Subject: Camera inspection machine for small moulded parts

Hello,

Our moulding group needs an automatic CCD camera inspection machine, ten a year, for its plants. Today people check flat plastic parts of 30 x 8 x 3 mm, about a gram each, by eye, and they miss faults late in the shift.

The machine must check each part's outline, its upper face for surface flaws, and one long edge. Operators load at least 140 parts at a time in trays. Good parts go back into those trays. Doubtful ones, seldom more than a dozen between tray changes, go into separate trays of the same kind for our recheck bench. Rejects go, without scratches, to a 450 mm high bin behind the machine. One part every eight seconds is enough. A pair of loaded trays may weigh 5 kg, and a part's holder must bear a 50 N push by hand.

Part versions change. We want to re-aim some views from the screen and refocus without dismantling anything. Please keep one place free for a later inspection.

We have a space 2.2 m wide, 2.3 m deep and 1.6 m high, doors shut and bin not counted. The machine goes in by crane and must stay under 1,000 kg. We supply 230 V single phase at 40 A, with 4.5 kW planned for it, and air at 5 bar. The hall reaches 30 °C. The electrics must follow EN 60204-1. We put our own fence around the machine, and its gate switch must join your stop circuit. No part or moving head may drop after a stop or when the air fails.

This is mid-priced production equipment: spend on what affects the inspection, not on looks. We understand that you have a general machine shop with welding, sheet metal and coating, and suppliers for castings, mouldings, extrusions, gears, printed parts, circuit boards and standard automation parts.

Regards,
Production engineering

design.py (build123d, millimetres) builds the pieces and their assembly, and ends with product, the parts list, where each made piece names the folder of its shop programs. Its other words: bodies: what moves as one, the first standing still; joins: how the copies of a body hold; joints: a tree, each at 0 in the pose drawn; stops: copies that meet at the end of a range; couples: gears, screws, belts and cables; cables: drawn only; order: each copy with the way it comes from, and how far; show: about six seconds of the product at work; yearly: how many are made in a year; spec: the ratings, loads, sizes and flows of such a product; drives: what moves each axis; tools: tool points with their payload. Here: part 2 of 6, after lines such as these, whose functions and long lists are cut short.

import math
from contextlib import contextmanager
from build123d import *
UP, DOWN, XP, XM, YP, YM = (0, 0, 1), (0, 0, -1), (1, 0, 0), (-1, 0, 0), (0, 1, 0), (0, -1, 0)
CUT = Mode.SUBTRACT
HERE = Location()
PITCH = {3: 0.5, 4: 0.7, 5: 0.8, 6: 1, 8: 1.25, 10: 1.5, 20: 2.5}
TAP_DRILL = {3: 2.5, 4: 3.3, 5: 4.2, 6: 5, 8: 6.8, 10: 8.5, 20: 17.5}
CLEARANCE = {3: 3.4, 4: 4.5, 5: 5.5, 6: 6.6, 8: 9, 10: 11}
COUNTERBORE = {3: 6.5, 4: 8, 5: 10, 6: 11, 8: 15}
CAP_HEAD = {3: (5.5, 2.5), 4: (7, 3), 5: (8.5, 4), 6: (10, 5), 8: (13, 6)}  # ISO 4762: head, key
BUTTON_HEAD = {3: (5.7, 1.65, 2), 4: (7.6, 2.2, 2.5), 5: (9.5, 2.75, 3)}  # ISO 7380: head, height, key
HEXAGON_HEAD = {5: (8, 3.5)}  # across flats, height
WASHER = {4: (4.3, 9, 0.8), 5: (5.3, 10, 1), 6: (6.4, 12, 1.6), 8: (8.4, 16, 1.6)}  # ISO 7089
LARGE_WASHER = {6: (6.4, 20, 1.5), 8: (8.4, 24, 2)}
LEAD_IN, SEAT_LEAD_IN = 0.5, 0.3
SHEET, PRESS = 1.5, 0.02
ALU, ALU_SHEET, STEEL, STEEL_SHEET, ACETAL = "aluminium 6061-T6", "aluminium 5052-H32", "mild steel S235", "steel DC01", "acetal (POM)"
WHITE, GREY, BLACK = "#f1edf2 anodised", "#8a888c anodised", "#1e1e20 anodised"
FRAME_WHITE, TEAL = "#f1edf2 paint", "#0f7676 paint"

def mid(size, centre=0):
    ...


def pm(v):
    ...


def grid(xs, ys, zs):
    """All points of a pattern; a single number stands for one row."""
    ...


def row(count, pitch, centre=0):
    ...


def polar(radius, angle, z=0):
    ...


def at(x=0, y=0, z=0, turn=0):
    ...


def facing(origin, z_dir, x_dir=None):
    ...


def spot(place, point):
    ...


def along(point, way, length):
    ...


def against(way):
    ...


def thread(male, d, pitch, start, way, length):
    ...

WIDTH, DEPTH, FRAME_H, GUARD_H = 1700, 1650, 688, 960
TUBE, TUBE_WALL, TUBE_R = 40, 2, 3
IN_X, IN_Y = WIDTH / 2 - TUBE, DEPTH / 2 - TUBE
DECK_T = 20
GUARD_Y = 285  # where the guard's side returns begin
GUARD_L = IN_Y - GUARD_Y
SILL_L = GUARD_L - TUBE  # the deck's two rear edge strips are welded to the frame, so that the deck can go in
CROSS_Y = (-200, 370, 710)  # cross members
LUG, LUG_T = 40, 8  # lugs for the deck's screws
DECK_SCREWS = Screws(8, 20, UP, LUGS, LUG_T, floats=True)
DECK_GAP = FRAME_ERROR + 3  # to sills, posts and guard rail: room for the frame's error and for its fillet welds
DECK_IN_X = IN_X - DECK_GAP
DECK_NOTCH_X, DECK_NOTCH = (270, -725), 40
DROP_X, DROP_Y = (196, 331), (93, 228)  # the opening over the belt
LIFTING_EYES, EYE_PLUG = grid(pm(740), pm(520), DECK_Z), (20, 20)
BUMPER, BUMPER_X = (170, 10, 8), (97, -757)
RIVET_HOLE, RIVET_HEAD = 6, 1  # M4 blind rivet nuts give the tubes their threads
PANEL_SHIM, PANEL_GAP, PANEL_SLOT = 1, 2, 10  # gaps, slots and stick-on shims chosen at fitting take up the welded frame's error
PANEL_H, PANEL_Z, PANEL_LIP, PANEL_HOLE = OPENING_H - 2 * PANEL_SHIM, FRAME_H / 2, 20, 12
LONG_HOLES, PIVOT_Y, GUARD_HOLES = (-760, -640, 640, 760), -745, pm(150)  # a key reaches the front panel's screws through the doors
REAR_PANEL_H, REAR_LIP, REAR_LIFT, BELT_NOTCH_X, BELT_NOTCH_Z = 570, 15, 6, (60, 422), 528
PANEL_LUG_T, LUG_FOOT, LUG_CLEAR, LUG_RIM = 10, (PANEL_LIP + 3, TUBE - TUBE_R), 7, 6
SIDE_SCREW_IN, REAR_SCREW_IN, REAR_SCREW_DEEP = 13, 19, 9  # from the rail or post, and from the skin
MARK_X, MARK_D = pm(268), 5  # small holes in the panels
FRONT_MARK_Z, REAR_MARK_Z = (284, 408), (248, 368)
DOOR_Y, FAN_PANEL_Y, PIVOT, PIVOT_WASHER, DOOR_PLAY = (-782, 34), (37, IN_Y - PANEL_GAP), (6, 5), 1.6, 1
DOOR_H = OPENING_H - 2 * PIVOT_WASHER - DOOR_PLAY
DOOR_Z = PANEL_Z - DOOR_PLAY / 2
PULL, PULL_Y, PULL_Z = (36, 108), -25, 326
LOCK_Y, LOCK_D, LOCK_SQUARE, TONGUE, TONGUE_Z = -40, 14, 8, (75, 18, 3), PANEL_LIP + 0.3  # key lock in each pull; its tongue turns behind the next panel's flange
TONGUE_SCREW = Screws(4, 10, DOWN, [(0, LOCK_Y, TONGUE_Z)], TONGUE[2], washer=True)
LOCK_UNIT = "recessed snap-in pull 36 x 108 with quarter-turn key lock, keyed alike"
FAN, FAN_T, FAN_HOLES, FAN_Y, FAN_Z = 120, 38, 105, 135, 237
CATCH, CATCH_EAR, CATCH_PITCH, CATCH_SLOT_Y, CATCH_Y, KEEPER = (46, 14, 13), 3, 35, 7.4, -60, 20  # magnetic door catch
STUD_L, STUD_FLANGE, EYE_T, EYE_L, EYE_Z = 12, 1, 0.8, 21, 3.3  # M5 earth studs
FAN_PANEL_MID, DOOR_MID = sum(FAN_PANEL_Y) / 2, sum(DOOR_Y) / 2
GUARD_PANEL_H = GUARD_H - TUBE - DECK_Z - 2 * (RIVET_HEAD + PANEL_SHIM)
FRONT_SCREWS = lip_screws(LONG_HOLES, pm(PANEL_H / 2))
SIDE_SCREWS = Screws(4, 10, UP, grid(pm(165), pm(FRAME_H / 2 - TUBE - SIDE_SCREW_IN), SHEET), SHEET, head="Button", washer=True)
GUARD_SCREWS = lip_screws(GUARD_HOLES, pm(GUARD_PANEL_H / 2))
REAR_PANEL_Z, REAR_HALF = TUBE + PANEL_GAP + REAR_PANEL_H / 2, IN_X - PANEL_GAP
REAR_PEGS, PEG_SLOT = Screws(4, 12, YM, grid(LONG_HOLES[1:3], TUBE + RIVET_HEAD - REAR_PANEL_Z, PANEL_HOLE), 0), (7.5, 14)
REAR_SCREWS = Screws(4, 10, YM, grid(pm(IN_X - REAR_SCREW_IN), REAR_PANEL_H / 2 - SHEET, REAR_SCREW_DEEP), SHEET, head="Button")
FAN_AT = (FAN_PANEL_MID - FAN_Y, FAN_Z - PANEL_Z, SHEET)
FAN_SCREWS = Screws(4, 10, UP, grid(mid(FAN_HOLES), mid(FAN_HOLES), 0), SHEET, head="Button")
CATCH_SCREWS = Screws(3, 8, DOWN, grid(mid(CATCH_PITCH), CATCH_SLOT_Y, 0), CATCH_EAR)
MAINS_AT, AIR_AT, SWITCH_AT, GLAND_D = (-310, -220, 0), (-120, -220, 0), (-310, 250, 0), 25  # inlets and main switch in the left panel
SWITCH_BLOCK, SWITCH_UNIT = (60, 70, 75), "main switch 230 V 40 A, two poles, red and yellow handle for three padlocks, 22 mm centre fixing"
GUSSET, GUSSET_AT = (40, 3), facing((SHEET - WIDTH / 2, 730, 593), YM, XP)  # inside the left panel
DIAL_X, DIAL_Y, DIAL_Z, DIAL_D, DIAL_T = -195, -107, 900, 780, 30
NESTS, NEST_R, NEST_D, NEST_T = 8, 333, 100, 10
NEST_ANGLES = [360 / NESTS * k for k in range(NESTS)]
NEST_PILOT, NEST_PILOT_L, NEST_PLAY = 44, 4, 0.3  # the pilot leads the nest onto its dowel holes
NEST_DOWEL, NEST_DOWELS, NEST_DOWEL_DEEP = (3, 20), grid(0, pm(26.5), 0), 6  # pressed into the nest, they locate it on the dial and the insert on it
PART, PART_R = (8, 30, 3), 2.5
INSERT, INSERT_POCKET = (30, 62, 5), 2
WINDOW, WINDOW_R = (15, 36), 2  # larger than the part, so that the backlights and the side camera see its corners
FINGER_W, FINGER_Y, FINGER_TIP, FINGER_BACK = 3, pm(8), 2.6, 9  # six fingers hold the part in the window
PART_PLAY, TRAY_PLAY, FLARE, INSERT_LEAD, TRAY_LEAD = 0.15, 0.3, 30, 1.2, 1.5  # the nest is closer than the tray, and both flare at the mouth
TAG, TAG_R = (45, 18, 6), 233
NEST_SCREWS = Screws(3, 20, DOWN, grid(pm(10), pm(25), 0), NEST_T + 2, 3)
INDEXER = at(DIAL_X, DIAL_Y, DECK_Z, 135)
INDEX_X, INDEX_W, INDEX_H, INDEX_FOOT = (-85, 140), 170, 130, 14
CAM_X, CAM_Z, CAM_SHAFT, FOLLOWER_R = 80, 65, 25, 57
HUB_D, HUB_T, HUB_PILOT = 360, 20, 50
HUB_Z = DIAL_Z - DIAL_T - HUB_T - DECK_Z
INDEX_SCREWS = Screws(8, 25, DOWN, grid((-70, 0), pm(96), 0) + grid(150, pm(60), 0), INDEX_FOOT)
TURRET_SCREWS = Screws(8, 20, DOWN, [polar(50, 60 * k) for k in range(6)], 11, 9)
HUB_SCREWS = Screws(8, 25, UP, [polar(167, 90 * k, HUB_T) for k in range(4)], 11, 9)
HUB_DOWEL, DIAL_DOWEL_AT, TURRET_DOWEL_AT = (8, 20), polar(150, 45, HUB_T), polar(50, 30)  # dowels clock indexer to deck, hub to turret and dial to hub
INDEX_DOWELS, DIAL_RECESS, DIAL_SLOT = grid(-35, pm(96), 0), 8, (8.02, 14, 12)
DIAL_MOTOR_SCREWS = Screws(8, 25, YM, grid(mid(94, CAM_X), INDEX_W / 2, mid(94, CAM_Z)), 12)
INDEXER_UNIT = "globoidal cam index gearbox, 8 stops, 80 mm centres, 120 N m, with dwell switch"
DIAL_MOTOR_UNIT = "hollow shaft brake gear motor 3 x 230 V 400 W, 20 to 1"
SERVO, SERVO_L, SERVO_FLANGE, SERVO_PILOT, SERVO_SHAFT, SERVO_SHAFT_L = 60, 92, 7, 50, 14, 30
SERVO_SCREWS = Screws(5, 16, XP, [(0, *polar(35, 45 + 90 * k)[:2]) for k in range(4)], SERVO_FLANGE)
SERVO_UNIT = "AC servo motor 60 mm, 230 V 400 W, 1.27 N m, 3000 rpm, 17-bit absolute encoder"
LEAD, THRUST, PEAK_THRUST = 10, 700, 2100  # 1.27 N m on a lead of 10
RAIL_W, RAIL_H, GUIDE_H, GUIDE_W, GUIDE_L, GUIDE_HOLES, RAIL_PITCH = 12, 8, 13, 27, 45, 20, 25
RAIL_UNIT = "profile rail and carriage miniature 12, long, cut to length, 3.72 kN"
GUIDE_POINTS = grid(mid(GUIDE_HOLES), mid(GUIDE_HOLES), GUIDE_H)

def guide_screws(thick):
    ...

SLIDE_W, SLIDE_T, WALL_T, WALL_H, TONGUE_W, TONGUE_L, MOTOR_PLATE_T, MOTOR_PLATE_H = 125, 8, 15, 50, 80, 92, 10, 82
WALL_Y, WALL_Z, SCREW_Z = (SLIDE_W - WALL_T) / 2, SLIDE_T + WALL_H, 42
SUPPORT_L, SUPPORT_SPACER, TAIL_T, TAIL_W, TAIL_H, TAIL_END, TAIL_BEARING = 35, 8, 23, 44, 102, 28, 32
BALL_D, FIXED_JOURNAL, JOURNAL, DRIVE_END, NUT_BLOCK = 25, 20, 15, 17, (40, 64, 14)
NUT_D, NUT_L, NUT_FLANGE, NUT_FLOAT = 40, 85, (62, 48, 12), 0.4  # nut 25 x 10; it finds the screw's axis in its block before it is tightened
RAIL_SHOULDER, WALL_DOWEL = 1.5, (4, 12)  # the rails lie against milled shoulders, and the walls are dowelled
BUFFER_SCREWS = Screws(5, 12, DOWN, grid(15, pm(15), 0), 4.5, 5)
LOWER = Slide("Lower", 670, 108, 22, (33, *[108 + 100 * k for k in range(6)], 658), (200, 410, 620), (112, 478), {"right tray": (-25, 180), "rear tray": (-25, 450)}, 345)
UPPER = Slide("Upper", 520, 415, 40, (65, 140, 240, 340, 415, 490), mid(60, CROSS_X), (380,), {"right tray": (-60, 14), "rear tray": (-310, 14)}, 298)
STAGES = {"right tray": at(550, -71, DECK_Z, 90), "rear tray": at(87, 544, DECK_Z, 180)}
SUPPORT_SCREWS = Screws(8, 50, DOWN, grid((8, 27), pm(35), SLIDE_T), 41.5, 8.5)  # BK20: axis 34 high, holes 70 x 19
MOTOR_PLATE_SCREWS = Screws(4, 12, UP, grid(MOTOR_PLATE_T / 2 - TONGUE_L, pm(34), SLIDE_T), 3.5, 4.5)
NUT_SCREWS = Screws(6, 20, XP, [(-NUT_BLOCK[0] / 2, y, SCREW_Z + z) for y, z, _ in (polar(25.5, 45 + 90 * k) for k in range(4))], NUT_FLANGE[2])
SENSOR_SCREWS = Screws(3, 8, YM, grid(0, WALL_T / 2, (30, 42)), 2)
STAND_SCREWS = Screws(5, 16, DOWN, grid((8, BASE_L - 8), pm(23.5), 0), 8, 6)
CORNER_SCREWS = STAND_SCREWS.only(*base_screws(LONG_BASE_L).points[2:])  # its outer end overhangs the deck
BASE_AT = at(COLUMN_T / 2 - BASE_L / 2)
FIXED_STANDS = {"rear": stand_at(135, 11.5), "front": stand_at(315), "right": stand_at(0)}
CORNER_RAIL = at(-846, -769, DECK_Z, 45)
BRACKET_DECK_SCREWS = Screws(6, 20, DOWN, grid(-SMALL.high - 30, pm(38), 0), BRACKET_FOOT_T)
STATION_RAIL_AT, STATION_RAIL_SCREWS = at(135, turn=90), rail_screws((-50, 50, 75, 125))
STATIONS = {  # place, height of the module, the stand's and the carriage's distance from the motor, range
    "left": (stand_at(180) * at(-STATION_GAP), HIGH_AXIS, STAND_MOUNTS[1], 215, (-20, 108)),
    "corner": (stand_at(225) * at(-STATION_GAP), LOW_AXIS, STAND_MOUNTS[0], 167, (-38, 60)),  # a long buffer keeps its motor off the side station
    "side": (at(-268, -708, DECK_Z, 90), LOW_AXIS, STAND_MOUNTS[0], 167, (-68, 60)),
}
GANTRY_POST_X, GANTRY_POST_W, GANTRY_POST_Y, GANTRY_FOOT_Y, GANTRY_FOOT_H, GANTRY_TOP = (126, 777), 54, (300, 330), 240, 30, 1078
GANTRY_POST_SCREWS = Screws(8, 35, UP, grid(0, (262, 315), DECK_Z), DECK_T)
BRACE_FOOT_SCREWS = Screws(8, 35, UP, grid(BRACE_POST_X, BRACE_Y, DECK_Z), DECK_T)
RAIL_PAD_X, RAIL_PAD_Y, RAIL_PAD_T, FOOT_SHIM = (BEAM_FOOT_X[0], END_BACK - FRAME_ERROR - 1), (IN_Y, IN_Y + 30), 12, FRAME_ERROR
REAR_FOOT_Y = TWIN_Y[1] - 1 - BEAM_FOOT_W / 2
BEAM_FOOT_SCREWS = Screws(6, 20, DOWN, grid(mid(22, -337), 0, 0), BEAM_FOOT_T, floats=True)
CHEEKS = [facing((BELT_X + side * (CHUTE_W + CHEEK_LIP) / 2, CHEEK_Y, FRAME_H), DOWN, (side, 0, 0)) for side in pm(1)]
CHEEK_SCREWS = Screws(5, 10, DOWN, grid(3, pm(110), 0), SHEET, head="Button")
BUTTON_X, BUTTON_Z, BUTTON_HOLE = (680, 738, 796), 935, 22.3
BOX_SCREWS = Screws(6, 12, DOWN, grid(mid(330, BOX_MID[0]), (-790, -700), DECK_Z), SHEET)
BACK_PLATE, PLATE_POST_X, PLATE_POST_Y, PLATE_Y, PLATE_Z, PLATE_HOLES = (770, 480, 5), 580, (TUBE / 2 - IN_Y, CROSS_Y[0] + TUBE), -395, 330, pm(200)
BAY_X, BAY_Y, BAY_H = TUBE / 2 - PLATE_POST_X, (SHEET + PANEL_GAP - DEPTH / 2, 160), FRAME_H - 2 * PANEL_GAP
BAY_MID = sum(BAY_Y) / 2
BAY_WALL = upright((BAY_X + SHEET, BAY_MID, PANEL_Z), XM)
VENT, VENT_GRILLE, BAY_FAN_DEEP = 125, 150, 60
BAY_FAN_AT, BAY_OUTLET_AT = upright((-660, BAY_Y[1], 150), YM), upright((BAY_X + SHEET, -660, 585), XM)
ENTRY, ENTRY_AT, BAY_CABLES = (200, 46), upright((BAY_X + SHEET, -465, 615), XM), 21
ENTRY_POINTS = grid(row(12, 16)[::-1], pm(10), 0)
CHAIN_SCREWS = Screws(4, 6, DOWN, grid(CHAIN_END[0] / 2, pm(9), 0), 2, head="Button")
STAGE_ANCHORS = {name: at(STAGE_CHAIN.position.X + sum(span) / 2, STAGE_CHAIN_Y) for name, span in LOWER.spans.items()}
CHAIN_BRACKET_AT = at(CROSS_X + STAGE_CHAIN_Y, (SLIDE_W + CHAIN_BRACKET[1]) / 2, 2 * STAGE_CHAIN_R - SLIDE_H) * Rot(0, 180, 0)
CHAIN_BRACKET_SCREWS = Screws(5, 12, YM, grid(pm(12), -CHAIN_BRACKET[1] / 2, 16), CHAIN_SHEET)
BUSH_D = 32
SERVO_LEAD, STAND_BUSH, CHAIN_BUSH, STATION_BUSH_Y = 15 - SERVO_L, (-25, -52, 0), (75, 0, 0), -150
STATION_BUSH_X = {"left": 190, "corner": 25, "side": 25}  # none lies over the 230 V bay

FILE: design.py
BUSHES = {name: spot(place, point)[:2] for name, place, point in [
    ("box", HERE, (750, -745, 0)), ("gantry", HERE, (772, 410, 0)), ("twin", HERE, (-345, 275, 0)), ("dial", INDEXER, (175, 205, 0)),
    *[(name, place, STAND_BUSH) for name, place in FIXED_STANDS.items()],
    *[(name, place, (STATION_BUSH_X[name], STATION_BUSH_Y, 0)) for name, (place, *_) in STATIONS.items()],
    *[(name + " lower", place, (SERVO_LEAD - TONGUE_L, 0, 0)) for name, place in STAGES.items()],
    *[(name + " upper", place * STAGE_ANCHORS[name], CHAIN_BUSH) for name, place in STAGES.items()]]}
ON_DECK = [INDEX_SCREWS.moved(INDEXER), BOX_SCREWS, CORNER_SCREWS.moved(CORNER_RAIL), *[LOWER.mount_screws.moved(p) for p in STAGES.values()],
           *[CHAIN_SCREWS.moved(p * STAGE_ANCHORS[name]) for name, p in STAGES.items()], *[CHEEK_SCREWS.moved(p) for p in CHEEKS], STATION_RAIL_SCREWS.moved(STATIONS["left"][0] * STATION_RAIL_AT),
           *[STAND_SCREWS.moved(p * BASE_AT) for p in FIXED_STANDS.values()], *[BRACKET_DECK_SCREWS.moved(p * at(y=c - s)) for p, _, s, c, _ in STATIONS.values()]]
THROUGH_DECK = [BRACE_FOOT_SCREWS, *[GANTRY_POST_SCREWS.moved(at(x)) for x in GANTRY_POST_X]]

# Cables and hoses
SERVO_CABLE, DATA_CABLE, LEAD_CABLE, HOSE, MAINS_CORD = 7, 5, 4, 4, 16
TRUNK_CORE, EARTH_CABLE, POWER_CABLE = 6, 6, 8  # single cores of 10 mm2, and a cable of 2.5 mm2
SEAT_R, RUN_Z, TRUNK_Y, GEAR_X = 10.4, 622, -590, 778  # cables lie round the wall of a bush, run under the cross members and come down in front of the gear
JACKET, TUBING, EARTH_WIRE, CHAIN_GREY = "#c4c4c8 plastic", "#d8e6ee plastic", "#7ab82a plastic", "#a9a9ad plastic"
POLES = {-1: "#6b4226 plastic", 1: "#2f6fd0 plastic"}  # live and neutral


# Features: each works on the part that is being built.
def block(x, y, z, mode=Mode.ADD):
    with Locations((min(x), min(y), min(z))):
        Box(abs(x[1] - x[0]), abs(y[1] - y[0]), abs(z[1] - z[0]), align=Align.MIN, mode=mode)


def rounds(d, points, way, length, mode=Mode.ADD):
    with Locations(*[facing(p, way) for p in points]):
        Cylinder(d / 2, length, align=(Align.CENTER, Align.CENTER, Align.MIN), mode=mode)


def boss(d, point, way, length):
    rounds(d, [point], way, length)


def holes(d, points, way, depth):
    rounds(d, points, way, depth, CUT)


def seat(d, point, way, depth):
    """A bore with a lead-in at its mouth."""
    turned([(0, 0), (d / 2 + SEAT_LEAD_IN, 0), (d / 2, SEAT_LEAD_IN), (d / 2, depth), (0, depth)], point, way, CUT)


def outline(plane, corners):
    """A sketch through corners (u, v) or (u, v, radius)."""
    with BuildSketch(plane) as sketch:
        with BuildLine():
            Polyline(*[c[:2] for c in corners], close=True)
        make_face()
        for u, v, radius in (c for c in corners if len(c) == 3):
            fillet(sketch.vertices().sort_by_distance((u, v, 0))[0], radius)
    return sketch.sketch


def oblong(u, v, radius=0):
    return [(a, b, radius) if radius else (a, b) for a, b in ((u[0], v[0]), (u[1], v[0]), (u[1], v[1]), (u[0], v[1]))]


def octagon(u, v, corner):
    (a, b), (c, d) = u, v
    return [(a + corner, c), (b - corner, c), (b, c + corner), (b, d - corner), (b - corner, d), (a + corner, d), (a, d - corner), (a, c + corner)]


def hexagon(flats, u=0, v=0):
    return [along((u, v), polar(1, 60 * k), flats / math.sqrt(3)) for k in range(6)]


def mirrored(half):
    """A half outline with u > 0, completed about u = 0."""
    return [*half, *[(-c[0], *c[1:]) for c in half[::-1]]]


SKETCH_PLANE = {"X": (Plane.YZ, XP, 1), "Y": (Plane.XZ, YP, -1), "Z": (Plane.XY, UP, 1)}


def prism(axis, span, corners, mode=Mode.ADD):
    """An extrusion along an axis; corners are (y, z), (x, z) or (x, y)."""
    plane, way, sign = SKETCH_PLANE[axis]
    extrude(outline(plane.offset(sign * min(span)), corners), abs(span[1] - span[0]), dir=way, mode=mode)


def slots(axis, span, width, length, centres, angle=0, mode=CUT):
    plane, way, sign = SKETCH_PLANE[axis]
    with BuildSketch(plane.offset(sign * min(span))) as sketch:
        with Locations(*centres):
            SlotOverall(length, width, rotation=angle)
    extrude(sketch.sketch, abs(span[1] - span[0]), dir=way, mode=mode)


def pockets(top, deep, play, lead, centres):
    """Pockets for the part, whose mouths flare over the depth lead."""
    with BuildPart(mode=Mode.PRIVATE) as pocket:
        for depth, grow, taper in ((deep, play, 0), (lead + 0.2, play + lead * math.tan(math.radians(FLARE)), FLARE)):
            with BuildSketch(Plane((0, 0, top), x_dir=XP, z_dir=DOWN)) as sketch:
                RectangleRounded(PART[0] + 2 * grow, PART[1] + 2 * grow, PART_R + grow)
            extrude(sketch.sketch, depth, taper=taper)
    with Locations(*centres):
        add(pocket.part, mode=CUT)


def turned(corners, origin=(0, 0, 0), way=UP, mode=Mode.ADD):
    """A body of revolution through corners (radius, distance along way)."""
    side = Plane(origin, z_dir=way).x_dir
    revolve(outline(Plane(origin, x_dir=side, z_dir=side.cross(Vector(way))), corners), Axis(origin, way), mode=mode)


def cleared(*joints):
    """Clearance holes and counterbores in the piece under the heads."""
    for s in joints:
        holes(s.hole, s.points, against(s.way), s.grip + s.sunk)
        if s.sunk:
            holes(COUNTERBORE[s.d], [along(p, s.way, -s.grip) for p in s.points], against(s.way), s.sunk)


def slotted(*joints):
    """Slots along a panel's flanges."""
    for s in joints:
        k = 0 if s.way[0] else 1
        slots("XY"[k], (s.points[0][k], s.points[0][k] - s.way[k] * s.grip), CLEARANCE[s.d], PANEL_SLOT, [(p[1 - k], p[2]) for p in s.points])


def tapped(*joints, through=0):
    """Threads in the piece that the screws go into; a blind one is drilled deeper."""
    for s in joints:
        holes(s.d, s.points, s.way, through or s.depth)
        if not through:
            holes(TAP_DRILL[s.d], s.points, s.way, s.depth + math.ceil(2 * PITCH[s.d] + 0.4))


def threaded(*joints):
    """Threads in a bought unit."""
    for s in joints:
        holes(s.d, s.points, s.way, s.depth)


def pan(w, h, t, left=0, right=0, bottom=0, top=0, inset=0, radius=None):
    """A sheet on z = 0, w by h over all, with flanges folded up to the given heights."""
    r = radius or t
    x = (-w / 2 + (r + t) * bool(left), w / 2 - (r + t) * bool(right))
    y = (-h / 2 + (r + t) * bool(bottom), h / 2 - (r + t) * bool(top))
    block(x, y, (0, t))
    for high, axis, span, side, edge in ((left, "Y", y, -1, w / 2), (right, "Y", y, 1, w / 2), (bottom, "X", x, -1, h / 2), (top, "X", x, 1, h / 2)):
        if high:
            root = edge - r - 2 * t
            section = [(root, 0), (edge, 0, r + t), (edge, high), (edge - t, high), (edge - t, t, r), (root, t)]
            prism(axis, (span[0] + inset, span[1] - inset), [(side * c[0], *c[1:]) for c in section])


PIECES = {}


def made(name, material, finish, folder=None, **more):
    PIECES[name] = {"folder": folder or name.lower().replace(" ", "_"), "material": material, "finish": finish, **more}
    return lambda function: function


def bought(name, sold_as, finish=None, material=None, grams=None, **more):
    given = {"finish": finish, "material": material, "grams": grams}
    PIECES[name] = {"bought": sold_as, **{k: v for k, v in given.items() if v}, **more}
    return lambda function: function


def make_cap_screw(d, length):
    head, key = CAP_HEAD[d]
    tip = min(0.12 * d, 0.6)
    with BuildPart() as screw:
        turned([(0, -length), (d / 2 - tip, -length), (d / 2, tip - length), (d / 2, 0), (head / 2, 0), (head / 2, 0.9 * d), (0.45 * head, d), (0, d)])
        prism("Z", (0.45 * d, d), hexagon(key), CUT)
    return screw.part


def make_button_screw(d, length):
    head, high, key = BUTTON_HEAD[d]
    with BuildPart() as screw:
        turned([(0, -length), (0.38 * d, -length), (d / 2, 0.12 * d - length), (d / 2, 0), (head / 2, 0), (head / 2, 0.15 * high), (0.45 * head, 0.4 * high), (0.2 * head, high), (0, high)])
        prism("Z", (0.4 * high, high), hexagon(key), CUT)
    return screw.part


def make_hexagon_screw(d, length):
    flats, high = HEXAGON_HEAD[d]
    with BuildPart() as screw:
        prism("Z", (0, high), hexagon(flats))
        turned([(0, -length), (0.38 * d, -length), (d / 2, 0.12 * d - length), (d / 2, 0), (0, 0)])
    return screw.part


def dowel(d, length):
    with BuildPart() as pin:
        boss(d, (0, 0, 0), UP, length)
        chamfer(pin.edges().filter_by(GeomType.CIRCLE), d / 10)
    return pin.part


def ring(bore, outside, width):
    with BuildPart() as part:
        turned(oblong((bore / 2, outside / 2), (0, width)))
    return part.part


def make_washer(d):
    return ring(*WASHER[d])


@bought("Large washer M6", "large or penny washer M6, 20 x 1.5, zinc steel", "zinc steel", "mild steel", 3.3)
@bought("Large washer M8", "large or penny washer ISO7093 M8, 24 x 2, zinc steel", "zinc steel", "mild steel", 6.2)
def make_large_washer(d):
    return ring(*LARGE_WASHER[d])


def nut(d, flats, high):
    with BuildPart() as part:
        prism("Z", (0, high), hexagon(flats))
        holes(d, [(0, 0, 0)], UP, high)
    return part.part


def tube(length, high=TUBE):
    prism("X", mid(length), oblong(mid(TUBE), mid(high), TUBE_R))
    prism("X", mid(length), oblong(mid(TUBE - 2 * TUBE_WALL), mid(high - 2 * TUBE_WALL), TUBE_R - TUBE_WALL), CUT)


def rivet_holes(xs, y=PANEL_HOLE - TUBE / 2, high=TUBE):
    """For rivet nuts in a tube's upper wall."""
    holes(RIVET_HOLE, grid(xs, y, high / 2), DOWN, TUBE_WALL)


def plain_tube(length):
    with BuildPart() as part:
        tube(length)
    return part.part


def flat_bar(length, width, thick):
    with BuildPart() as part:
        block(mid(length), mid(width), mid(thick))
    return part.part


@made("Front post", STEEL, FRAME_WHITE)
def make_front_post():
    return plain_tube(FRAME_H)


@made("Guard post", STEEL, FRAME_WHITE)
def make_guard_post():
    return plain_tube(GUARD_H - TUBE - FRAME_H)


@made("Cross member", STEEL, FRAME_WHITE)
def make_cross_member():
    return plain_tube(2 * IN_X)


@made("Rear post", STEEL, FRAME_WHITE)
def make_rear_post():
    return plain_tube(GUARD_H)


@made("Plate post", STEEL, FRAME_WHITE)
def make_plate_post():
    with BuildPart() as part:
        tube(FRAME_H)
        rivet_holes([PLATE_Z + z - FRAME_H / 2 for z in PLATE_HOLES], 0)
    return part.part


@made("Long rail", STEEL, FRAME_WHITE)
def make_long_rail():
    with BuildPart() as part:
        tube(2 * IN_X)
        rivet_holes(LONG_HOLES)
    return part.part


@made("Side rail", STEEL, FRAME_WHITE)
def make_side_rail():
    with BuildPart() as part:
        tube(2 * IN_Y)
        rivet_holes(pm(PIVOT_Y))
    return part.part


@made("Guard rail", STEEL, FRAME_WHITE)
def make_guard_rail():
    return plain_tube(2 * IN_X)


@made("Rail pad", STEEL, FRAME_WHITE)
def make_rail_pad():
    with BuildPart() as part:
        block(RAIL_PAD_X, [y - REAR_FOOT_Y for y in RAIL_PAD_Y], (-RAIL_PAD_T, 0))
        tapped(BEAM_FOOT_SCREWS, through=RAIL_PAD_T)
    return part.part


@made("Guard return", STEEL, FRAME_WHITE)
def make_guard_return():
    with BuildPart() as part:
        tube(GUARD_L)
        rivet_holes([x + shift for x in GUARD_HOLES for shift in mid(TUBE)])
    return part.part


@made("Guard sill", STEEL, "#d6d6d6 paint")
def make_guard_sill():
    with BuildPart() as part:
        tube(SILL_L, DECK_T)
        rivet_holes(GUARD_HOLES, high=DECK_T)
    return part.part


@made("Deck lug", STEEL, FRAME_WHITE)
def make_deck_lug():
    with BuildPart() as part:
        block(mid(LUG), mid(LUG), (-LUG_T, 0))
        cleared(DECK_SCREWS.only((0, 0, 0)))
    return part.part


def lug(nose, screw_in):
    """x runs inward from the frame's outer face, and y from the screw toward the rail or post."""
    (toe, heel), neck = LUG_FOOT, screw_in - LUG_CLEAR
    prism("Z", mid(PANEL_LUG_T), [(nose, -LUG_RIM), (heel, -LUG_RIM), (heel, screw_in), (toe, screw_in), (toe, neck), (nose, neck)])


@made("Panel lug", STEEL, FRAME_WHITE)
def make_panel_lug():
    with BuildPart() as part:
        lug(SHEET, SIDE_SCREW_IN)
        tapped(SIDE_SCREWS.only((0, 0, SHEET)).moved(Rot(0, 90, 0)))
    return part.part


@made("Rear lug", STEEL, FRAME_WHITE)
def make_rear_lug():
    with BuildPart() as part:
        lug(SHEET + PANEL_GAP, REAR_SCREW_IN)
        holes(REAR_SCREWS.d, [(REAR_SCREW_DEEP, 0, PANEL_LUG_T / 2)], DOWN, PANEL_LUG_T)
    return part.part


@made("Bay wall", STEEL_SHEET, FRAME_WHITE)
def make_bay_wall():
    length, rail = BAY_Y[1] - BAY_Y[0], BAY_X + SHEET + IN_X
    reach = rail + TUBE - SHEET - PANEL_GAP
    with BuildPart() as part:
        pan(length, BAY_H, SHEET, reach)
        for side in pm(1):  # between the rails, tongues reach into the front and left panels
            past = (side * (PANEL_H / 2 - SHEET - PANEL_GAP), side * BAY_H)
            block((BAY_MID + IN_Y, length), past, (0, SHEET), CUT)
            block((-length, 0), past, (rail, reach), CUT)
        block(mid(TUBE + 2 * PANEL_GAP, BAY_MID - CROSS_Y[0]), (FRAME_H / 2 - TUBE - PANEL_GAP, BAY_H), (0, SHEET), CUT)
        for place, (w, h) in ((BAY_FAN_AT, (VENT, VENT)), (BAY_OUTLET_AT, (VENT, VENT)), (ENTRY_AT, ENTRY)):
            block(*zip(*[spot(BAY_WALL.inverse() * place, p) for p in ((-w / 2, -h / 2, 0), (w / 2, h / 2, SHEET))]), CUT)
    return part.part


@made("Bay floor", STEEL_SHEET, FRAME_WHITE)
def make_bay_floor():
    with BuildPart() as part:
        block((-IN_X, BAY_X), (-IN_Y, BAY_Y[1] - SHEET), (0, SHEET))
        for y in PLATE_POST_Y:
            block(mid(TUBE + 2 * PANEL_GAP, -PLATE_POST_X), mid(TUBE + 2 * PANEL_GAP, y), (0, SHEET), CUT)
        block((BAY_X - 2 * SHEET, BAY_X), (BAY_Y[1] - 3 * SHEET, BAY_Y[1]), (0, SHEET), CUT)  # room for the wall's bend
    return part.part


@made("Bumper strip", STEEL, FRAME_WHITE)
def make_bumper_strip():
    return flat_bar(*BUMPER)


@made("Catch pad", STEEL, FRAME_WHITE)
def make_catch_pad():
    with BuildPart() as part:
        block(mid(CATCH[0]), (0.5, KEEPER + 0.5), (-KEEPER, 0))
        tapped(CATCH_SCREWS)
    return part.part


@made("Door keeper", STEEL, FRAME_WHITE)
def make_door_keeper():
    with BuildPart() as part:
        block(mid(CATCH[0]), (-KEEPER, 0), (0, KEEPER))
    return part.part


@made("Deck", STEEL, "#d6d6d6 paint")
def make_deck():
    level = at(z=FRAME_H)
    with BuildPart() as part:
        prism("Z", (0, DECK_T), mirrored([(WIDTH / 2, -DEPTH / 2), (WIDTH / 2, GUARD_Y - DECK_GAP), (DECK_IN_X, GUARD_Y - DECK_GAP), (DECK_IN_X, IN_Y - DECK_GAP)]))
        for x in DECK_NOTCH_X:
            block(mid(DECK_NOTCH, x), (IN_Y - DECK_NOTCH, IN_Y), (0, DECK_T), CUT)
        block(DROP_X, DROP_Y, (0, DECK_T), CUT)
        holes(BUSH_D, [(x, y, 0) for x, y in BUSHES.values()], UP, DECK_T)  # cable ways
        tapped(*[s.seen_from(level) for s in (DECK_SCREWS, *ON_DECK)])
        holes(EYE_PLUG[0], [spot(level.inverse(), p) for p in LIFTING_EYES], DOWN, DECK_T)
        cleared(*[s.seen_from(level) for s in THROUGH_DECK])
        holes(HUB_DOWEL[0] - PRESS, [spot(level.inverse() * INDEXER, p) for p in INDEX_DOWELS], DOWN, DECK_T)
        holes(CLEARANCE[8], [spot(level.inverse() * place, (x, y, 0)) for place in STAGES.values() for x, y, _ in SUPPORT_SCREWS.points], DOWN, DECK_T)  # room for the tips of the supports' screws
    return part.part


@bought("Eye plug", "ISO4026 M20x20")  # set flush with thread sealant
def make_eye_plug():
    d, length = EYE_PLUG
    with BuildPart() as part:
        turned([(0, -length), (d / 2 - 0.6, -length), (d / 2, 0.6 - length), (d / 2, 0), (0, 0)])
        prism("Z", (-8, 0), hexagon(10), CUT)
    return part.part


def panel(w, h=PANEL_H):
    pan(w, h, SHEET, *[PANEL_LIP] * 4)


@made("Front panel", STEEL_SHEET, TEAL)
def make_front_panel():
    with BuildPart() as part:
        panel(2 * (IN_X - PANEL_GAP))
        slotted(*FRONT_SCREWS)
        holes(MARK_D, grid(MARK_X, [z - PANEL_Z for z in FRONT_MARK_Z], 0), UP, SHEET)
    return part.part


@made("Left panel", STEEL_SHEET, TEAL)
def make_left_panel():
    with BuildPart() as part:
        panel(FAN_PANEL_Y[1] - FAN_PANEL_Y[0])
        cleared(SIDE_SCREWS)
        holes(GLAND_D + 0.5, [MAINS_AT, AIR_AT], UP, SHEET)
        holes(BUTTON_HOLE, [SWITCH_AT], UP, SHEET)
        slots("Z", (0, SHEET), 6, 80, [(x, y) for x in row(2, 100, 240) for y in row(14, 16, -135)])  # air inlet
    return part.part


@made("Panel gusset", STEEL_SHEET, "#c4aec8 paint")
def make_panel_gusset():
    leg, t = GUSSET
    with BuildPart() as part:
        prism("Z", mid(t), [(0, 0), (0, -leg), (leg, 0)])
        holes(11, [(0.3 * leg, -0.3 * leg, t / 2)], DOWN, t)
    return part.part


@made("Rear panel", STEEL_SHEET, TEAL)
def make_rear_panel():
    with BuildPart() as part:
        pan(2 * REAR_HALF, REAR_PANEL_H, SHEET, *[PANEL_LIP] * 3, REAR_LIP)
        block(BELT_NOTCH_X, (BELT_NOTCH_Z - REAR_PANEL_Z, REAR_PANEL_H), (0, PANEL_LIP), CUT)
        slotted(REAR_SCREWS)
        slots("Y", (-REAR_PANEL_H / 2, SHEET - REAR_PANEL_H / 2), *PEG_SLOT, [(x, z) for x, _, z in REAR_PEGS.points])
        holes(MARK_D, grid(MARK_X, [z - REAR_PANEL_Z for z in REAR_MARK_Z], 0), UP, SHEET)
    return part.part


@made("Fan panel", STEEL_SHEET, "#66620c paint")
def make_fan_panel():
    with BuildPart() as part:
        panel(FAN_PANEL_Y[1] - FAN_PANEL_Y[0])
        cleared(SIDE_SCREWS, FAN_SCREWS.moved(at(*FAN_AT)))
        holes(FAN - 4, [FAN_AT], DOWN, SHEET)
        holes(MARK_D, grid(FAN_PANEL_MID - GUARD_Y, mid(300, FAN_AT[1]), 0), UP, SHEET)
    return part.part


PULL_AT = at(DOOR_MID - PULL_Y, PULL_Z - DOOR_Z)


@made("Left door", STEEL_SHEET, TEAL, "cabinet_door")  # the same door turned over
@made("Cabinet door", STEEL_SHEET, "#67613a paint")
def make_cabinet_door():
    with BuildPart() as part:
        panel(DOOR_Y[1] - DOOR_Y[0], DOOR_H)
        holes(PIVOT[0] + 0.4, [(DOOR_MID - PIVOT_Y, -DOOR_H / 2, PANEL_HOLE)], YP, DOOR_H)
        block(mid(PULL[0], PULL_AT.position.X), mid(PULL[1], PULL_AT.position.Y), (0, SHEET), CUT)
    return part.part


@made("Guard panel", STEEL_SHEET, TEAL)
def make_guard_panel():
    with BuildPart() as part:
        panel(SILL_L - 2 * PANEL_GAP, GUARD_PANEL_H)
        slotted(*GUARD_SCREWS)
    return part.part


def snap_case(w, h, deep, rim=1):
    """A case that snaps into a w by h cut-out in a sheet on z = 0."""
    block(mid(w + 3), mid(h + 3), (-rim, 0))
    block(mid(w - 0.4), mid(h - 0.4), (0, deep))
    prism("Y", mid(h / 3), mirrored([(w / 2 + 0.5, SHEET + 0.1), (w / 2 - 0.2, SHEET + 5)]))


@bought("Door pull", LOCK_UNIT, "white plastic", "PA6", 45)
def make_door_pull():
    with BuildPart() as part:
        snap_case(*PULL, 16)
        block(mid(PULL[0] - 3), (LOCK_Y + LOCK_D, PULL[1] / 2 - 1.5), (-1, 14.5), CUT)
        boss(LOCK_D + 6, (0, LOCK_Y, 0), UP, TONGUE_Z - 0.05)
        holes(LOCK_D + 0.06, [(0, LOCK_Y, -1)], UP, TONGUE_Z + 1)
        holes(LOCK_D + 3.06, [(0, LOCK_Y, -1)], UP, 2)
    return part.part

@bought("Lock plug", LOCK_UNIT, "chrome", "zinc", 22, threads=TONGUE_SCREW.moved(at(z=TONGUE[2] - 0.2)).threads(11))
def make_lock_plug():
    top = TONGUE_Z + TONGUE[2] - 0.2
    with BuildPart() as part:
        turned([(0, -1), (LOCK_D / 2 + 1.5, -1), (LOCK_D / 2 + 1.5, 0.95), (LOCK_D / 2, 0.95), (LOCK_D / 2, TONGUE_Z), (0, TONGUE_Z)], (0, LOCK_Y, 0))
        block(mid(LOCK_SQUARE), mid(LOCK_SQUARE, LOCK_Y), (TONGUE_Z, top))
        block(mid(2), mid(8, LOCK_Y), (-1, 9), CUT)  # keyway
        holes(4, [(0, LOCK_Y, top)], DOWN, 11)
    return part.part


@bought("Lock tongue", "flat tongue 75 for a quarter-turn lock, square 8", "zinc steel", "steel", 33)
def make_lock_tongue():
    span = (TONGUE_Z, TONGUE_Z + TONGUE[2])
    with BuildPart() as part:
        slots("Z", span, TONGUE[1], TONGUE[0] + TONGUE[1] / 2, [(TONGUE[1] / 4 - TONGUE[0] / 2, LOCK_Y)], mode=Mode.ADD)
        block(mid(LOCK_SQUARE + 0.06), mid(LOCK_SQUARE + 0.06, LOCK_Y), span, CUT)
    return part.part


@bought("Panel shim", "self-adhesive shim washer 5 x 10 x 1, from a set of 0.5 to 3", "zinc steel", "steel", 0.5)
def make_panel_shim():
    return ring(5, 10, PANEL_SHIM)


@bought("Rivet nut", "blind rivet nut M4, flat head, sheet 0.5-3, steel", "zinc steel", "zinc steel", 1.4, threads=[thread(False, 4, PITCH[4], (0, 0, -5.5), DOWN, 4.5)])
def make_rivet_nut():
    with BuildPart() as part:  # swelled to its hole, without the collar that folds behind the wall
        turned([(2, -10), (2.6, -10), (RIVET_HOLE / 2, -9.6), (RIVET_HOLE / 2, 0), (4.5, 0), (4.5, RIVET_HEAD), (2.35, RIVET_HEAD), (2.35, -5.5), (2, -5.5)])
    return part.part


@bought("Pivot sleeve", "spacer sleeve 6 x 4.1 x 5", "brass", "brass", 0.6)
def make_pivot_sleeve():
    return ring(4.1, *PIVOT)


@bought("Pivot washer", "NYLON M6")
def make_pivot_washer():
    return ring(6.4, 12, PIVOT_WASHER)


@bought("Door catch", "magnetic catch 46 x 14, 4 kg", "white plastic", "ferrite magnet in ABS", 15)
def make_door_catch():
    with BuildPart() as part:
        prism("Z", (0, CATCH_EAR), oblong(mid(CATCH[0]), (0.8, CATCH[1]), 3))
        block(mid(24), (0.8, CATCH[1]), (0, CATCH[2]))
        block(mid(20), (0, 0.8), mid(9, CATCH[2] / 2))  # poles
        slots("Z", (0, CATCH_EAR), 3.5, 6, [p[:2] for p in CATCH_SCREWS.points], 90)
    return part.part


@bought("Earth stud", "weld stud M5 x 12, ISO 13918 PT, steel 4.8, copper plated", "copper plated steel", STEEL, 1.6, threads=[thread(True, 5, PITCH[5], (0, 0, 2), UP, STUD_L - 2)])
def make_earth_stud():
    with BuildPart() as part:
        turned([(0, 0), (3.25, 0), (3.25, STUD_FLANGE), (2.25, STUD_FLANGE), (2.25, 2), (2.5, 2), (2.5, STUD_L - 0.5), (2, STUD_L), (0, STUD_L)])
    return part.part


@bought("Earth ring terminal", "insulated cable lug M5 for 10 mm2 wire", "tin", "copper, tinned", 3)
def make_earth_ring_terminal():
    with BuildPart() as part:
        boss(9.5, (0, 0, 0), UP, EYE_T)
        block((0, 7.5), mid(3.4), (0, EYE_T))
        boss(7.4, (7.3, 0, EYE_Z), XP, EYE_L - 7.3)
        holes(5.3, [(0, 0, 0)], UP, EYE_T)
    return part.part


@bought("Earth nut", "ISO7040 M5")
def make_earth_nut():
    with BuildPart() as part:
        prism("Z", (0, 4.7), hexagon(8))
        turned([(0, 4.7), (3.75, 4.7), (3.2, 6.2), (0, 6.2)])  # collar with its nylon ring
        holes(5, [(0, 0, 0)], UP, 6.2)
    return part.part


@bought("Cabinet fan", "axial fan 120 x 120 x 38 with finger guard, 24 V 5 W", "#26282c plastic", "PBT", 280, threads=FAN_SCREWS.threads())
def make_cabinet_fan():
    with BuildPart() as part:
        prism("Z", (0, FAN_T), oblong(mid(FAN), mid(FAN), 6))
        holes(FAN - 5, [(0, 0, 0)], UP, FAN_T)
        boss(56, (0, 0, 0), UP, FAN_T - 3)
        with PolarLocations(43, 4, 45):
            Box(34, 5, 3, align=(Align.CENTER, Align.CENTER, Align.MIN))  # struts
        for radius in (37, 47):
            turned(oblong(mid(1.6, radius), (0, 1.6)))
        with Locations(*[at(turn=360 / 7 * k) * Location((41, 0, 20), (40, 0, 0)) for k in range(7)]):
            Box(29, 28, 1.5)  # blades
        threaded(FAN_SCREWS)
    return part.part


def filter_grille(deep):
    """The louvred case of a filter, without its mat"""
    snap_case(VENT, VENT, deep)
    prism("Z", (-5, 0), oblong(mid(VENT_GRILLE), mid(VENT_GRILLE), 6))
    holes(VENT - 9, [(0, 0, 0)], UP, deep)
    for y in row(9, 12):
        block(mid(VENT - 13), mid(7, y), (-5, 0), CUT)


@bought("Bay fan", "snap-in filter fan 150 x 150, cut-out 125, IP54, 60 m3/h, 24 V 9 W", "#d0d2d6 plastic", "PC-ABS V0", 520)
def make_bay_fan():
    with BuildPart() as part:
        filter_grille(BAY_FAN_DEEP)
        boss(50, (0, 0, BAY_FAN_DEEP), DOWN, 30)  # motor
        with Locations((0, 0, BAY_FAN_DEEP - 1.5)), PolarLocations(42, 4, 45):
            Box(36, 5, 3)  # struts
    return part.part


@bought("Bay outlet", "snap-in outlet filter 150 x 150, cut-out 125, IP54", "#d0d2d6 plastic", "PC-ABS V0", 160)
def make_bay_outlet():
    with BuildPart() as part:
        filter_grille(20)
    return part.part


@bought("Cable entry", "snap-in cable entry plate, 24 membranes for cables 4 to 8, cut-out 200 x 46, IP65", "#8a888c plastic", "PA6 V0", 90)
def make_cable_entry():
    with BuildPart() as part:
        snap_case(*ENTRY, 8, 3)
        holes(12, [along(p, DOWN, 3) for p in ENTRY_POINTS], UP, 2)
        holes(POWER_CABLE + 0.5, [along(p, DOWN, 3) for p in ENTRY_POINTS[:BAY_CABLES]], UP, 11)  # pierced membranes
    return part.part


@bought("Inlet gland", "bulkhead gland M25 x 1.5 with cord grip, 9 to 17", "black plastic", "PA6", 22, threads=[thread(True, GLAND_D, 1.5, (0, 0, 0), UP, 10)])
def make_inlet_gland():
    with BuildPart() as part:
        prism("Z", (-5, 0), hexagon(30))
        turned([(0, -20), (14, -20, 4), (14, -5), (GLAND_D / 2, -5), (GLAND_D / 2, 10), (0, 10)])
        holes(MAINS_CORD + 0.2, [(0, 0, -20)], UP, 30)
    return part.part


@bought("Gland nut", "lock nut M25 x 1.5", "black plastic", "PA6", 4, threads=[thread(False, GLAND_D, 1.5, (0, 0, 0), UP, 5)])
def make_gland_nut():
    return nut(GLAND_D, 32, 5)


@bought("Main switch", SWITCH_UNIT, "#e2c410 plastic", "PA6 V0", 45, threads=[thread(True, 22, 1.5, (0, 0, 0), UP, 14)])
def make_main_switch():
    with BuildPart() as part:
        prism("Z", (-8, 0), oblong(mid(66), mid(66), 5))
        boss(22, (0, 0, 0), UP, 14)
        holes(8.06, [(0, 0, -8)], UP, 22)
        holes(14.06, [(0, 0, 14)], DOWN, 4)
    return part.part


@bought("Main switch handle", SWITCH_UNIT, "#b40a0a plastic", "PA6 V0", 25)
def make_main_switch_handle():
    with BuildPart() as part:
        turned([(0, -14), (27, -14), (27, -8.05), (4, -8.05), (4, 10.05), (7, 10.05), (7, 13), (0, 13)])
        prism("Z", (-30, -14), oblong(mid(12), mid(50), 4))
        holes(8, grid(-6, row(3, 14), -22), XP, 12)  # for padlocks
    return part.part


@bought("Main switch block", "contact block for a main switch, 230 V 40 A, two poles and earth terminal, shrouded, 16 mm2", "#33363a plastic", "PA6 V0", 190, threads=[thread(False, 22, 1.5, (0, 0, 0), UP, 14)])
def make_main_switch_block():
    w, h, deep = SWITCH_BLOCK
    with BuildPart() as part:
        boss(34, (0, 0, 0), UP, 15)
        block(mid(w), mid(h), (15, deep))
        holes(22, [(0, 0, 0)], UP, 14)
    return part.part


@made("Dial", ALU, "#dfe8fb anodised")
def make_dial():
    hub = at(z=-DIAL_T - HUB_T, turn=135)
    with BuildPart() as part:
        boss(DIAL_D, (0, 0, 0), DOWN, DIAL_T)
        for a in NEST_ANGLES:
            seat(NEST_PILOT, polar(NEST_R, a), DOWN, DIAL_T)
        tapped(*[NEST_SCREWS.moved(at(turn=a) * at(NEST_R)) for a in NEST_ANGLES], HUB_SCREWS.moved(hub))
        holes(NEST_DOWEL[0], [spot(at(turn=a) * at(NEST_R), p) for a in NEST_ANGLES for p in NEST_DOWELS], DOWN, NEST_DOWEL_DEEP + 2)
        seat(HUB_PILOT, (0, 0, -DIAL_T), UP, DIAL_RECESS)  # the turret's pilot centres the dial, and a dowel in a radial slot clocks it
        slots("Z", (-DIAL_T, DIAL_SLOT[2] - DIAL_T), *DIAL_SLOT[:2], [spot(hub, DIAL_DOWEL_AT)[:2]])
    return part.part


@made("Dial hub", ALU, WHITE)
def make_dial_hub():
    with BuildPart() as part:
        boss(HUB_D, (0, 0, 0), UP, HUB_T)
        seat(HUB_PILOT, (0, 0, 0), UP, HUB_T)
        cleared(TURRET_SCREWS, HUB_SCREWS)
        holes(HUB_DOWEL[0] - PRESS, [DIAL_DOWEL_AT, along(TURRET_DOWEL_AT, UP, HUB_T)], DOWN, HUB_T)
    return part.part


@bought("Indexer dowel", "ISO2338 8x20")
@bought("Hub dowel", "ISO2338 8x20")
def make_hub_dowel():
    return dowel(*HUB_DOWEL)


@made("Nest", ALU, "#dfe8fb anodised")
def make_nest():
    pilot, rim = (NEST_PILOT - NEST_PLAY) / 2, NEST_D / 2
    with BuildPart() as part:
        turned([(0, -NEST_PILOT_L), (pilot - LEAD_IN, -NEST_PILOT_L), (pilot, LEAD_IN - NEST_PILOT_L), (pilot, 0), (rim, 0), (rim, NEST_T - 1), (rim - 1, NEST_T), (0, NEST_T)])
        prism("Z", (-NEST_PILOT_L, NEST_T), oblong(mid(WINDOW[0]), mid(WINDOW[1]), 3.5), CUT)
        holes(CLEARANCE[3], NEST_SCREWS.points, UP, NEST_T)
        holes(NEST_DOWEL[0] - PRESS, NEST_DOWELS, UP, NEST_T)
    return part.part


@bought("Nest dowel", "ISO2338 3x20")
def make_nest_dowel():
    return dowel(*NEST_DOWEL)


@made("Nest insert", ALU, "#74828a anodised")
def make_nest_insert():
    floor, top = INSERT[2] - INSERT_POCKET, INSERT[2]
    (x, y), finger, end = (v / 2 for v in WINDOW), FINGER_W / 2, PART[1] / 2 + PART_PLAY
    quarter = [(x, FINGER_Y[1] - finger, WINDOW_R), (FINGER_TIP, FINGER_Y[1] - finger), (FINGER_TIP, FINGER_Y[1] + finger), (x, FINGER_Y[1] + finger, WINDOW_R), (x, y, WINDOW_R), (finger, y, WINDOW_R), (finger, end)]
    with BuildPart() as part:
        block(mid(INSERT[0]), mid(INSERT[1]), (0, top))
        for side in pm(1):
            block((side * (x - WINDOW_R), side * INSERT[0] / 2), pm(y), (floor, top), CUT)  # the side camera's view
        for side in pm(1):
            for v in FINGER_Y:
                block((side * FINGER_TIP, side * FINGER_BACK), mid(FINGER_W, v), (floor, top))
        prism("Z", (0, top), mirrored([*[(c[0], -c[1], *c[2:]) for c in quarter[::-1]], *quarter]), CUT)
        pockets(top, INSERT_POCKET, PART_PLAY, INSERT_LEAD, [(0, 0)])
        holes(CLEARANCE[3], NEST_SCREWS.points, UP, INSERT[2])
        holes(COUNTERBORE[3], [along(p, UP, INSERT[2]) for p in NEST_SCREWS.points], DOWN, NEST_SCREWS.sunk)
        holes(NEST_DOWEL[0], NEST_DOWELS, UP, top)
    return part.part


@made("Nest tag", ALU, "#dfe8fb anodised")
def make_nest_tag():
    return flat_bar(*TAG)


@bought("Workpiece", "part under inspection, 30 x 8 x 3", "#c00808 plastic", "PBT", 1, prop=True)
def make_workpiece():
    with BuildPart() as part:
        prism("Z", (0, PART[2]), oblong(mid(PART[0]), mid(PART[1]), PART_R))
    return part.part


@bought("Indexer housing", INDEXER_UNIT, "#56626c paint", "cast iron", 19000, threads=DIAL_MOTOR_SCREWS.threads())
def make_indexer_housing():
    with BuildPart() as part:
        prism("Z", (0, INDEX_H), oblong(INDEX_X, mid(INDEX_W), 8))
        prism("Z", (0, INDEX_FOOT), oblong((INDEX_X[0], 12), mid(INDEX_W + 42), 8))
        prism("Z", (0, INDEX_FOOT), oblong((0, INDEX_X[1] + 19), mid(INDEX_W), 8))
        prism("Z", (10, INDEX_H - 18), oblong((INDEX_X[0] + 10, INDEX_X[1] - 22), mid(INDEX_W - 50), 12), CUT)  # oil bath
        holes(120, [(0, 0, INDEX_H)], DOWN, 13)
        holes(100, [(0, 0, INDEX_H)], DOWN, 18)
        holes(52, [(CAM_X, -INDEX_W / 2, CAM_Z)], YP, INDEX_W)
        turned([(32, 0), (35, 0), (35, 24), (0, 24), (0, 22), (32, 22)], (CAM_X, -INDEX_W / 2, CAM_Z), YM)  # cap over the switch's disc
        block(mid(20, CAM_X), (-INDEX_W / 2 - 24, -INDEX_W / 2), (CAM_Z + 32, CAM_Z + 52))  # dwell switch
        boss(20, (INDEX_X[0], 0, CAM_Z), XM, 3)  # sight glass
        cleared(INDEX_SCREWS)
        holes(HUB_DOWEL[0], INDEX_DOWELS, UP, INDEX_FOOT)
        threaded(DIAL_MOTOR_SCREWS)
    return part.part


@bought("Indexer output bearing", INDEXER_UNIT, "ground steel", "bearing steel", 600)
def make_indexer_output_bearing():
    return ring(80.06, 120, 13)  # crossed rollers


@bought("Indexer cam bearing", INDEXER_UNIT, "ground steel", "bearing steel", 160)
def make_indexer_cam_bearing():
    return ring(CAM_SHAFT + 0.06, 52, 18)  # tapered rollers


@bought("Indexer oil seal", INDEXER_UNIT, "black rubber", "rubber NBR", 12)
def make_indexer_oil_seal():
    return ring(CAM_SHAFT + 0.06, 52, 7)


@bought("Indexer turret", INDEXER_UNIT, "ground steel", "alloy steel", 4300, threads=TURRET_SCREWS.moved(at(z=HUB_Z)).threads())
def make_indexer_turret():
    pilot, neck, top = (HUB_PILOT - 0.03) / 2, INDEX_H - 13.05, HUB_Z + HUB_T + DIAL_RECESS - 1
    with BuildPart() as part:
        turned([(15, CAM_Z - 15), (45, CAM_Z - 15), (45, CAM_Z + 15), (35, CAM_Z + 15), (35, neck - 8), (46, neck - 8), (46, neck), (40, neck), (40, INDEX_H + 0.05), (46, INDEX_H + 0.05), (46, INDEX_H + 0.5), (65, INDEX_H + 0.5), (65, HUB_Z), (pilot, HUB_Z), (pilot, top - 1), (pilot - 1, top), (15, top)])
        for a in NEST_ANGLES:
            boss(16, polar(40, a + 180 / NESTS, CAM_Z), polar(1, a + 180 / NESTS), FOLLOWER_R - 40)  # cam followers
        threaded(TURRET_SCREWS.moved(at(z=HUB_Z)))
        holes(HUB_DOWEL[0], [along(TURRET_DOWEL_AT, UP, HUB_Z)], DOWN, HUB_DOWEL[1] / 2 + 0.5)
    return part.part


@bought("Indexer cam", INDEXER_UNIT, "ground steel", "hardened steel", 2100)
def make_indexer_cam():
    shaft, root, half, end = CAM_SHAFT / 2, FOLLOWER_R + 1.2, 35, INDEX_W / 2
    rim = CAM_X - math.sqrt(root**2 - half**2)
    with BuildPart() as part:
        with BuildSketch():  # the cam at its root, without its rib
            with BuildLine():
                ThreePointArc((rim, -half), (CAM_X - root, 0), (rim, half))
                Polyline((rim, half), (0, half), (0, -half), (rim, -half))
            make_face()
        revolve(axis=Axis.Y)
        turned([(0, -end - 20), (30, -end - 20), (30, -end - 16), (shaft, -end - 16), (shaft, 25.05 - end), (18, 25.05 - end), (18, -half), (15, -half), (15, half), (18, half), (18, end - 25.05), (shaft, end - 25.05), (shaft, end + 45), (0, end + 45)], way=YP)
        block(mid(8), (end + 8, end + 45), (0, shaft + 3))  # key
    return part.part


@bought("Dial motor", DIAL_MOTOR_UNIT, "#56626c paint", "aluminium", 9500)
def make_dial_motor():
    face = INDEX_W / 2
    with BuildPart() as part:
        prism("Y", (face, face + 12), oblong(mid(116, CAM_X), mid(116, CAM_Z), 8))
        turned([(0, 12), (52, 12), (52, 70), (55, 70), (55, 170), (57, 170), (57, 215, 8), (0, 215)], (CAM_X, face, CAM_Z), YP)
        block(mid(50, CAM_X), (face + 90, face + 150), (CAM_Z + 50, CAM_Z + 80))  # terminal box
        turned([(0, 0), (20.03, 0), (20.03, 50), (45, 50), (45, 64), (0, 64)], (CAM_X, face, CAM_Z), YP, CUT)
        cleared(DIAL_MOTOR_SCREWS)
    return part.part


@bought("Dial motor output", DIAL_MOTOR_UNIT, "ground steel", "steel", 900)
def make_dial_motor_output():
    with BuildPart() as part:
        turned([(CAM_SHAFT / 2 + 0.01, 1), (20, 1), (20, 50.05), (44, 50.05), (44, 63.95), (0, 63.95), (0, 48), (CAM_SHAFT / 2 + 0.01, 48)], way=YP)
        block(mid(8.02), (1, 48), (0, CAM_SHAFT / 2 + 3.3), CUT)
    return part.part


@bought("Servo stator", SERVO_UNIT, "#444446 paint", "aluminium", 950)
def make_servo_stator():
    half = SERVO / 2
    quarter = [(half, 18), (half - 3, 20.5), (20.5, 20.5, 3), (20.5, half - 3), (18, half)]
    body = mirrored([*[(c[0], -c[1], *c[2:]) for c in quarter[::-1]], *quarter])
    with BuildPart() as part:
        prism("X", (-SERVO_FLANGE, 0), octagon(mid(SERVO), mid(SERVO), 1.5))
        prism("X", (-SERVO_L, -SERVO_FLANGE), body)
        for side in pm(1):  # seam of the encoder cap
            block((-53, -52), mid(36), (side * (half - 0.6), side * half), CUT)
            block((-53, -52), (side * (half - 0.6), side * half), mid(36), CUT)
        boss(SERVO_PILOT - 0.03, (0, 0, 0), XP, 3)
        turned([(0, 3), (SERVO_SHAFT / 2 + 0.03, 3), (SERVO_SHAFT / 2 + 0.03, -12), (16, -12), (16, -50), (6.03, -50), (6.03, -68), (19, -68), (19, -74), (0, -74)], way=XP, mode=CUT)
        cleared(SERVO_SCREWS)
    return part.part


@bought("Servo rotor", SERVO_UNIT, "ground steel", "steel", 300)
def make_servo_rotor():
    shaft = SERVO_SHAFT / 2
    with BuildPart() as part:  # shaft, magnet drum and encoder disc
        turned([(0, SERVO_SHAFT_L), (shaft - LEAD_IN, SERVO_SHAFT_L), (shaft, SERVO_SHAFT_L - LEAD_IN), (shaft, -12.05), (15.5, -12.05), (15.5, -49.95), (6, -49.95), (6, -70), (18, -70), (18, -72), (0, -72)], way=XP)
    return part.part


def coupling(d, length, motor_depth, bore):
    with BuildPart() as part:  # without the slit and the clamp screw of each hub
        turned([(SERVO_SHAFT / 2, 0), (d / 2 - 1, 0), (d / 2, 1), (d / 2, length - 1), (d / 2 - 1, length), (bore / 2, length), (bore / 2, motor_depth + 1), (SERVO_SHAFT / 2, motor_depth + 1)], way=XP)
        for x in (length / 2 - 3, length / 2 + 2):
            turned(oblong((d / 2 - 2, d / 2), (x, x + 1)), way=XP, mode=CUT)
    return part.part


@bought("Slide coupling", "clamp coupling 40 x 46, bores 14 and 17, 10 N m", "aluminium", "aluminium", 120)
def make_slide_coupling():
    return coupling(40, 46, 18, DRIVE_END)


def rail_section(play=0):
    half = RAIL_W / 2 + play
    return mirrored([(half, 0), (half, 3.6), (half - 1, 4.6), (half - 1, 5.4), (half, 6.4), (half, RAIL_H + play)])


def rail(span, screws):
    with BuildPart() as part:
        prism("X", span, rail_section())
        holes(3.5, screws.points, UP, RAIL_H)
        holes(6, [along(p, UP, screws.grip) for p in screws.points], UP, screws.sunk)
        used = [p[0] for p in screws.points]
        spare = [x for x in range(int(used[0]), int(span[1]) - 5, RAIL_PITCH) if min(abs(x - u) for u in used) > 8]
        if spare:
            holes(6, grid(spare, 0, RAIL_H), DOWN, 0.5)  # caps in the unused holes
    return part.part


@bought("Lower rail", RAIL_UNIT, "blackened steel", "bearing steel", 410)
def make_lower_rail():
    return rail(LOWER.rail, LOWER.rail_screws)


@bought("Upper rail", RAIL_UNIT, "blackened steel", "bearing steel", 310)
def make_upper_rail():
    return rail(UPPER.rail, UPPER.rail_screws)


@bought("Guide block", RAIL_UNIT, "ground steel", "bearing steel", 54, threads=guide_screws(8).threads(3.5))
def make_guide_block():
    with BuildPart() as part:
        block(mid(32), mid(GUIDE_W), (3, GUIDE_H))
        block(mid(GUIDE_L), mid(GUIDE_W - 1), (3, GUIDE_H - 0.5))  # end caps and wipers
        prism("X", mid(GUIDE_L), rail_section(0.05), CUT)
        holes(3, GUIDE_POINTS, DOWN, 3.5)
    return part.part


def slide_base(s):
    half = [(-TONGUE_L, TONGUE_W / 2), (0, TONGUE_W / 2, 5.5), (0, SLIDE_W / 2), (s.length, SLIDE_W / 2)]
    with BuildPart() as part:
        prism("Z", (0, SLIDE_T), [*half, *[(c[0], -c[1], *c[2:]) for c in half[::-1]]])
        cleared(s.mount_screws, s.tail_screws, MOTOR_PLATE_SCREWS, *[s.wall_screws.moved(at(y=y)) for y in pm(WALL_Y)])
        tapped(SUPPORT_SCREWS, *[BUFFER_SCREWS.moved(s.buffer(end)) for end in sorted({end for span in s.spans.values() for end in span})], through=SLIDE_T)
        holes(WALL_DOWEL[0] - PRESS, [along(p, YP, y) for p in s.dowels for y in pm(WALL_Y)], DOWN, SLIDE_T)
    return part.part


def slide_wall(s):
    with BuildPart() as part:
        block((0, s.length), mid(WALL_T), (SLIDE_T, WALL_Z))
        block((0, s.length), (-WALL_T / 2, -RAIL_W / 2), (WALL_Z, WALL_Z + RAIL_SHOULDER))
        holes(WALL_DOWEL[0], s.dowels, UP, WALL_DOWEL[1] / 2 + 2)
        tapped(s.wall_screws, s.rail_screws.moved(at(z=WALL_Z)))
        tapped(*[SENSOR_SCREWS.moved(at(x)) for x in (*s.sensors, s.limit)], through=WALL_T)
        if s is UPPER:
            tapped(CHAIN_BRACKET_SCREWS.moved(at(y=-WALL_Y) * CHAIN_BRACKET_AT), through=WALL_T)
    return part.part


def ball_screw(s):
    end, shoulder = s.tail + 13, SUPPORT_L + SUPPORT_SPACER
    track = [(BALL_D / 2 - deep, x + u) for x in range(shoulder + LEAD, s.tail - LEAD // 2, LEAD) for deep, u in ((0, -2.5), (2, -1), (2, 1), (0, 2.5))]  # drawn as rings
    with BuildPart() as part:
        turned([(0, -56), (DRIVE_END / 2 - LEAD_IN, -56), (DRIVE_END / 2, -55.5), (DRIVE_END / 2, -24), (FIXED_JOURNAL / 2, -24), (FIXED_JOURNAL / 2, shoulder), (BALL_D / 2, shoulder), *track, (BALL_D / 2, s.tail), (JOURNAL / 2, s.tail),
                (JOURNAL / 2, s.tail + 9), (7.15, s.tail + 9), (7.15, s.tail + 10.1), (JOURNAL / 2, s.tail + 10.1), (JOURNAL / 2, end), (0, end)], way=XP)
    return part.part


def ball_nut():
    face, (flange, flats, thick) = -NUT_BLOCK[0] / 2, NUT_FLANGE
    with BuildPart() as part:
        boss(flange, (face, 0, SCREW_Z), XM, thick)
        block((face - thick, face), mid(flange), mid(flats, SCREW_Z), Mode.INTERSECT)
        boss(NUT_D - 0.03, (face, 0, SCREW_Z), XP, NUT_L - thick)
        holes(BALL_D + 0.4, [(face - thick, 0, SCREW_Z)], XP, NUT_L)
        cleared(NUT_SCREWS)
    return part.part


@made("Lower base", ALU, WHITE)
def make_lower_base():
    return slide_base(LOWER)
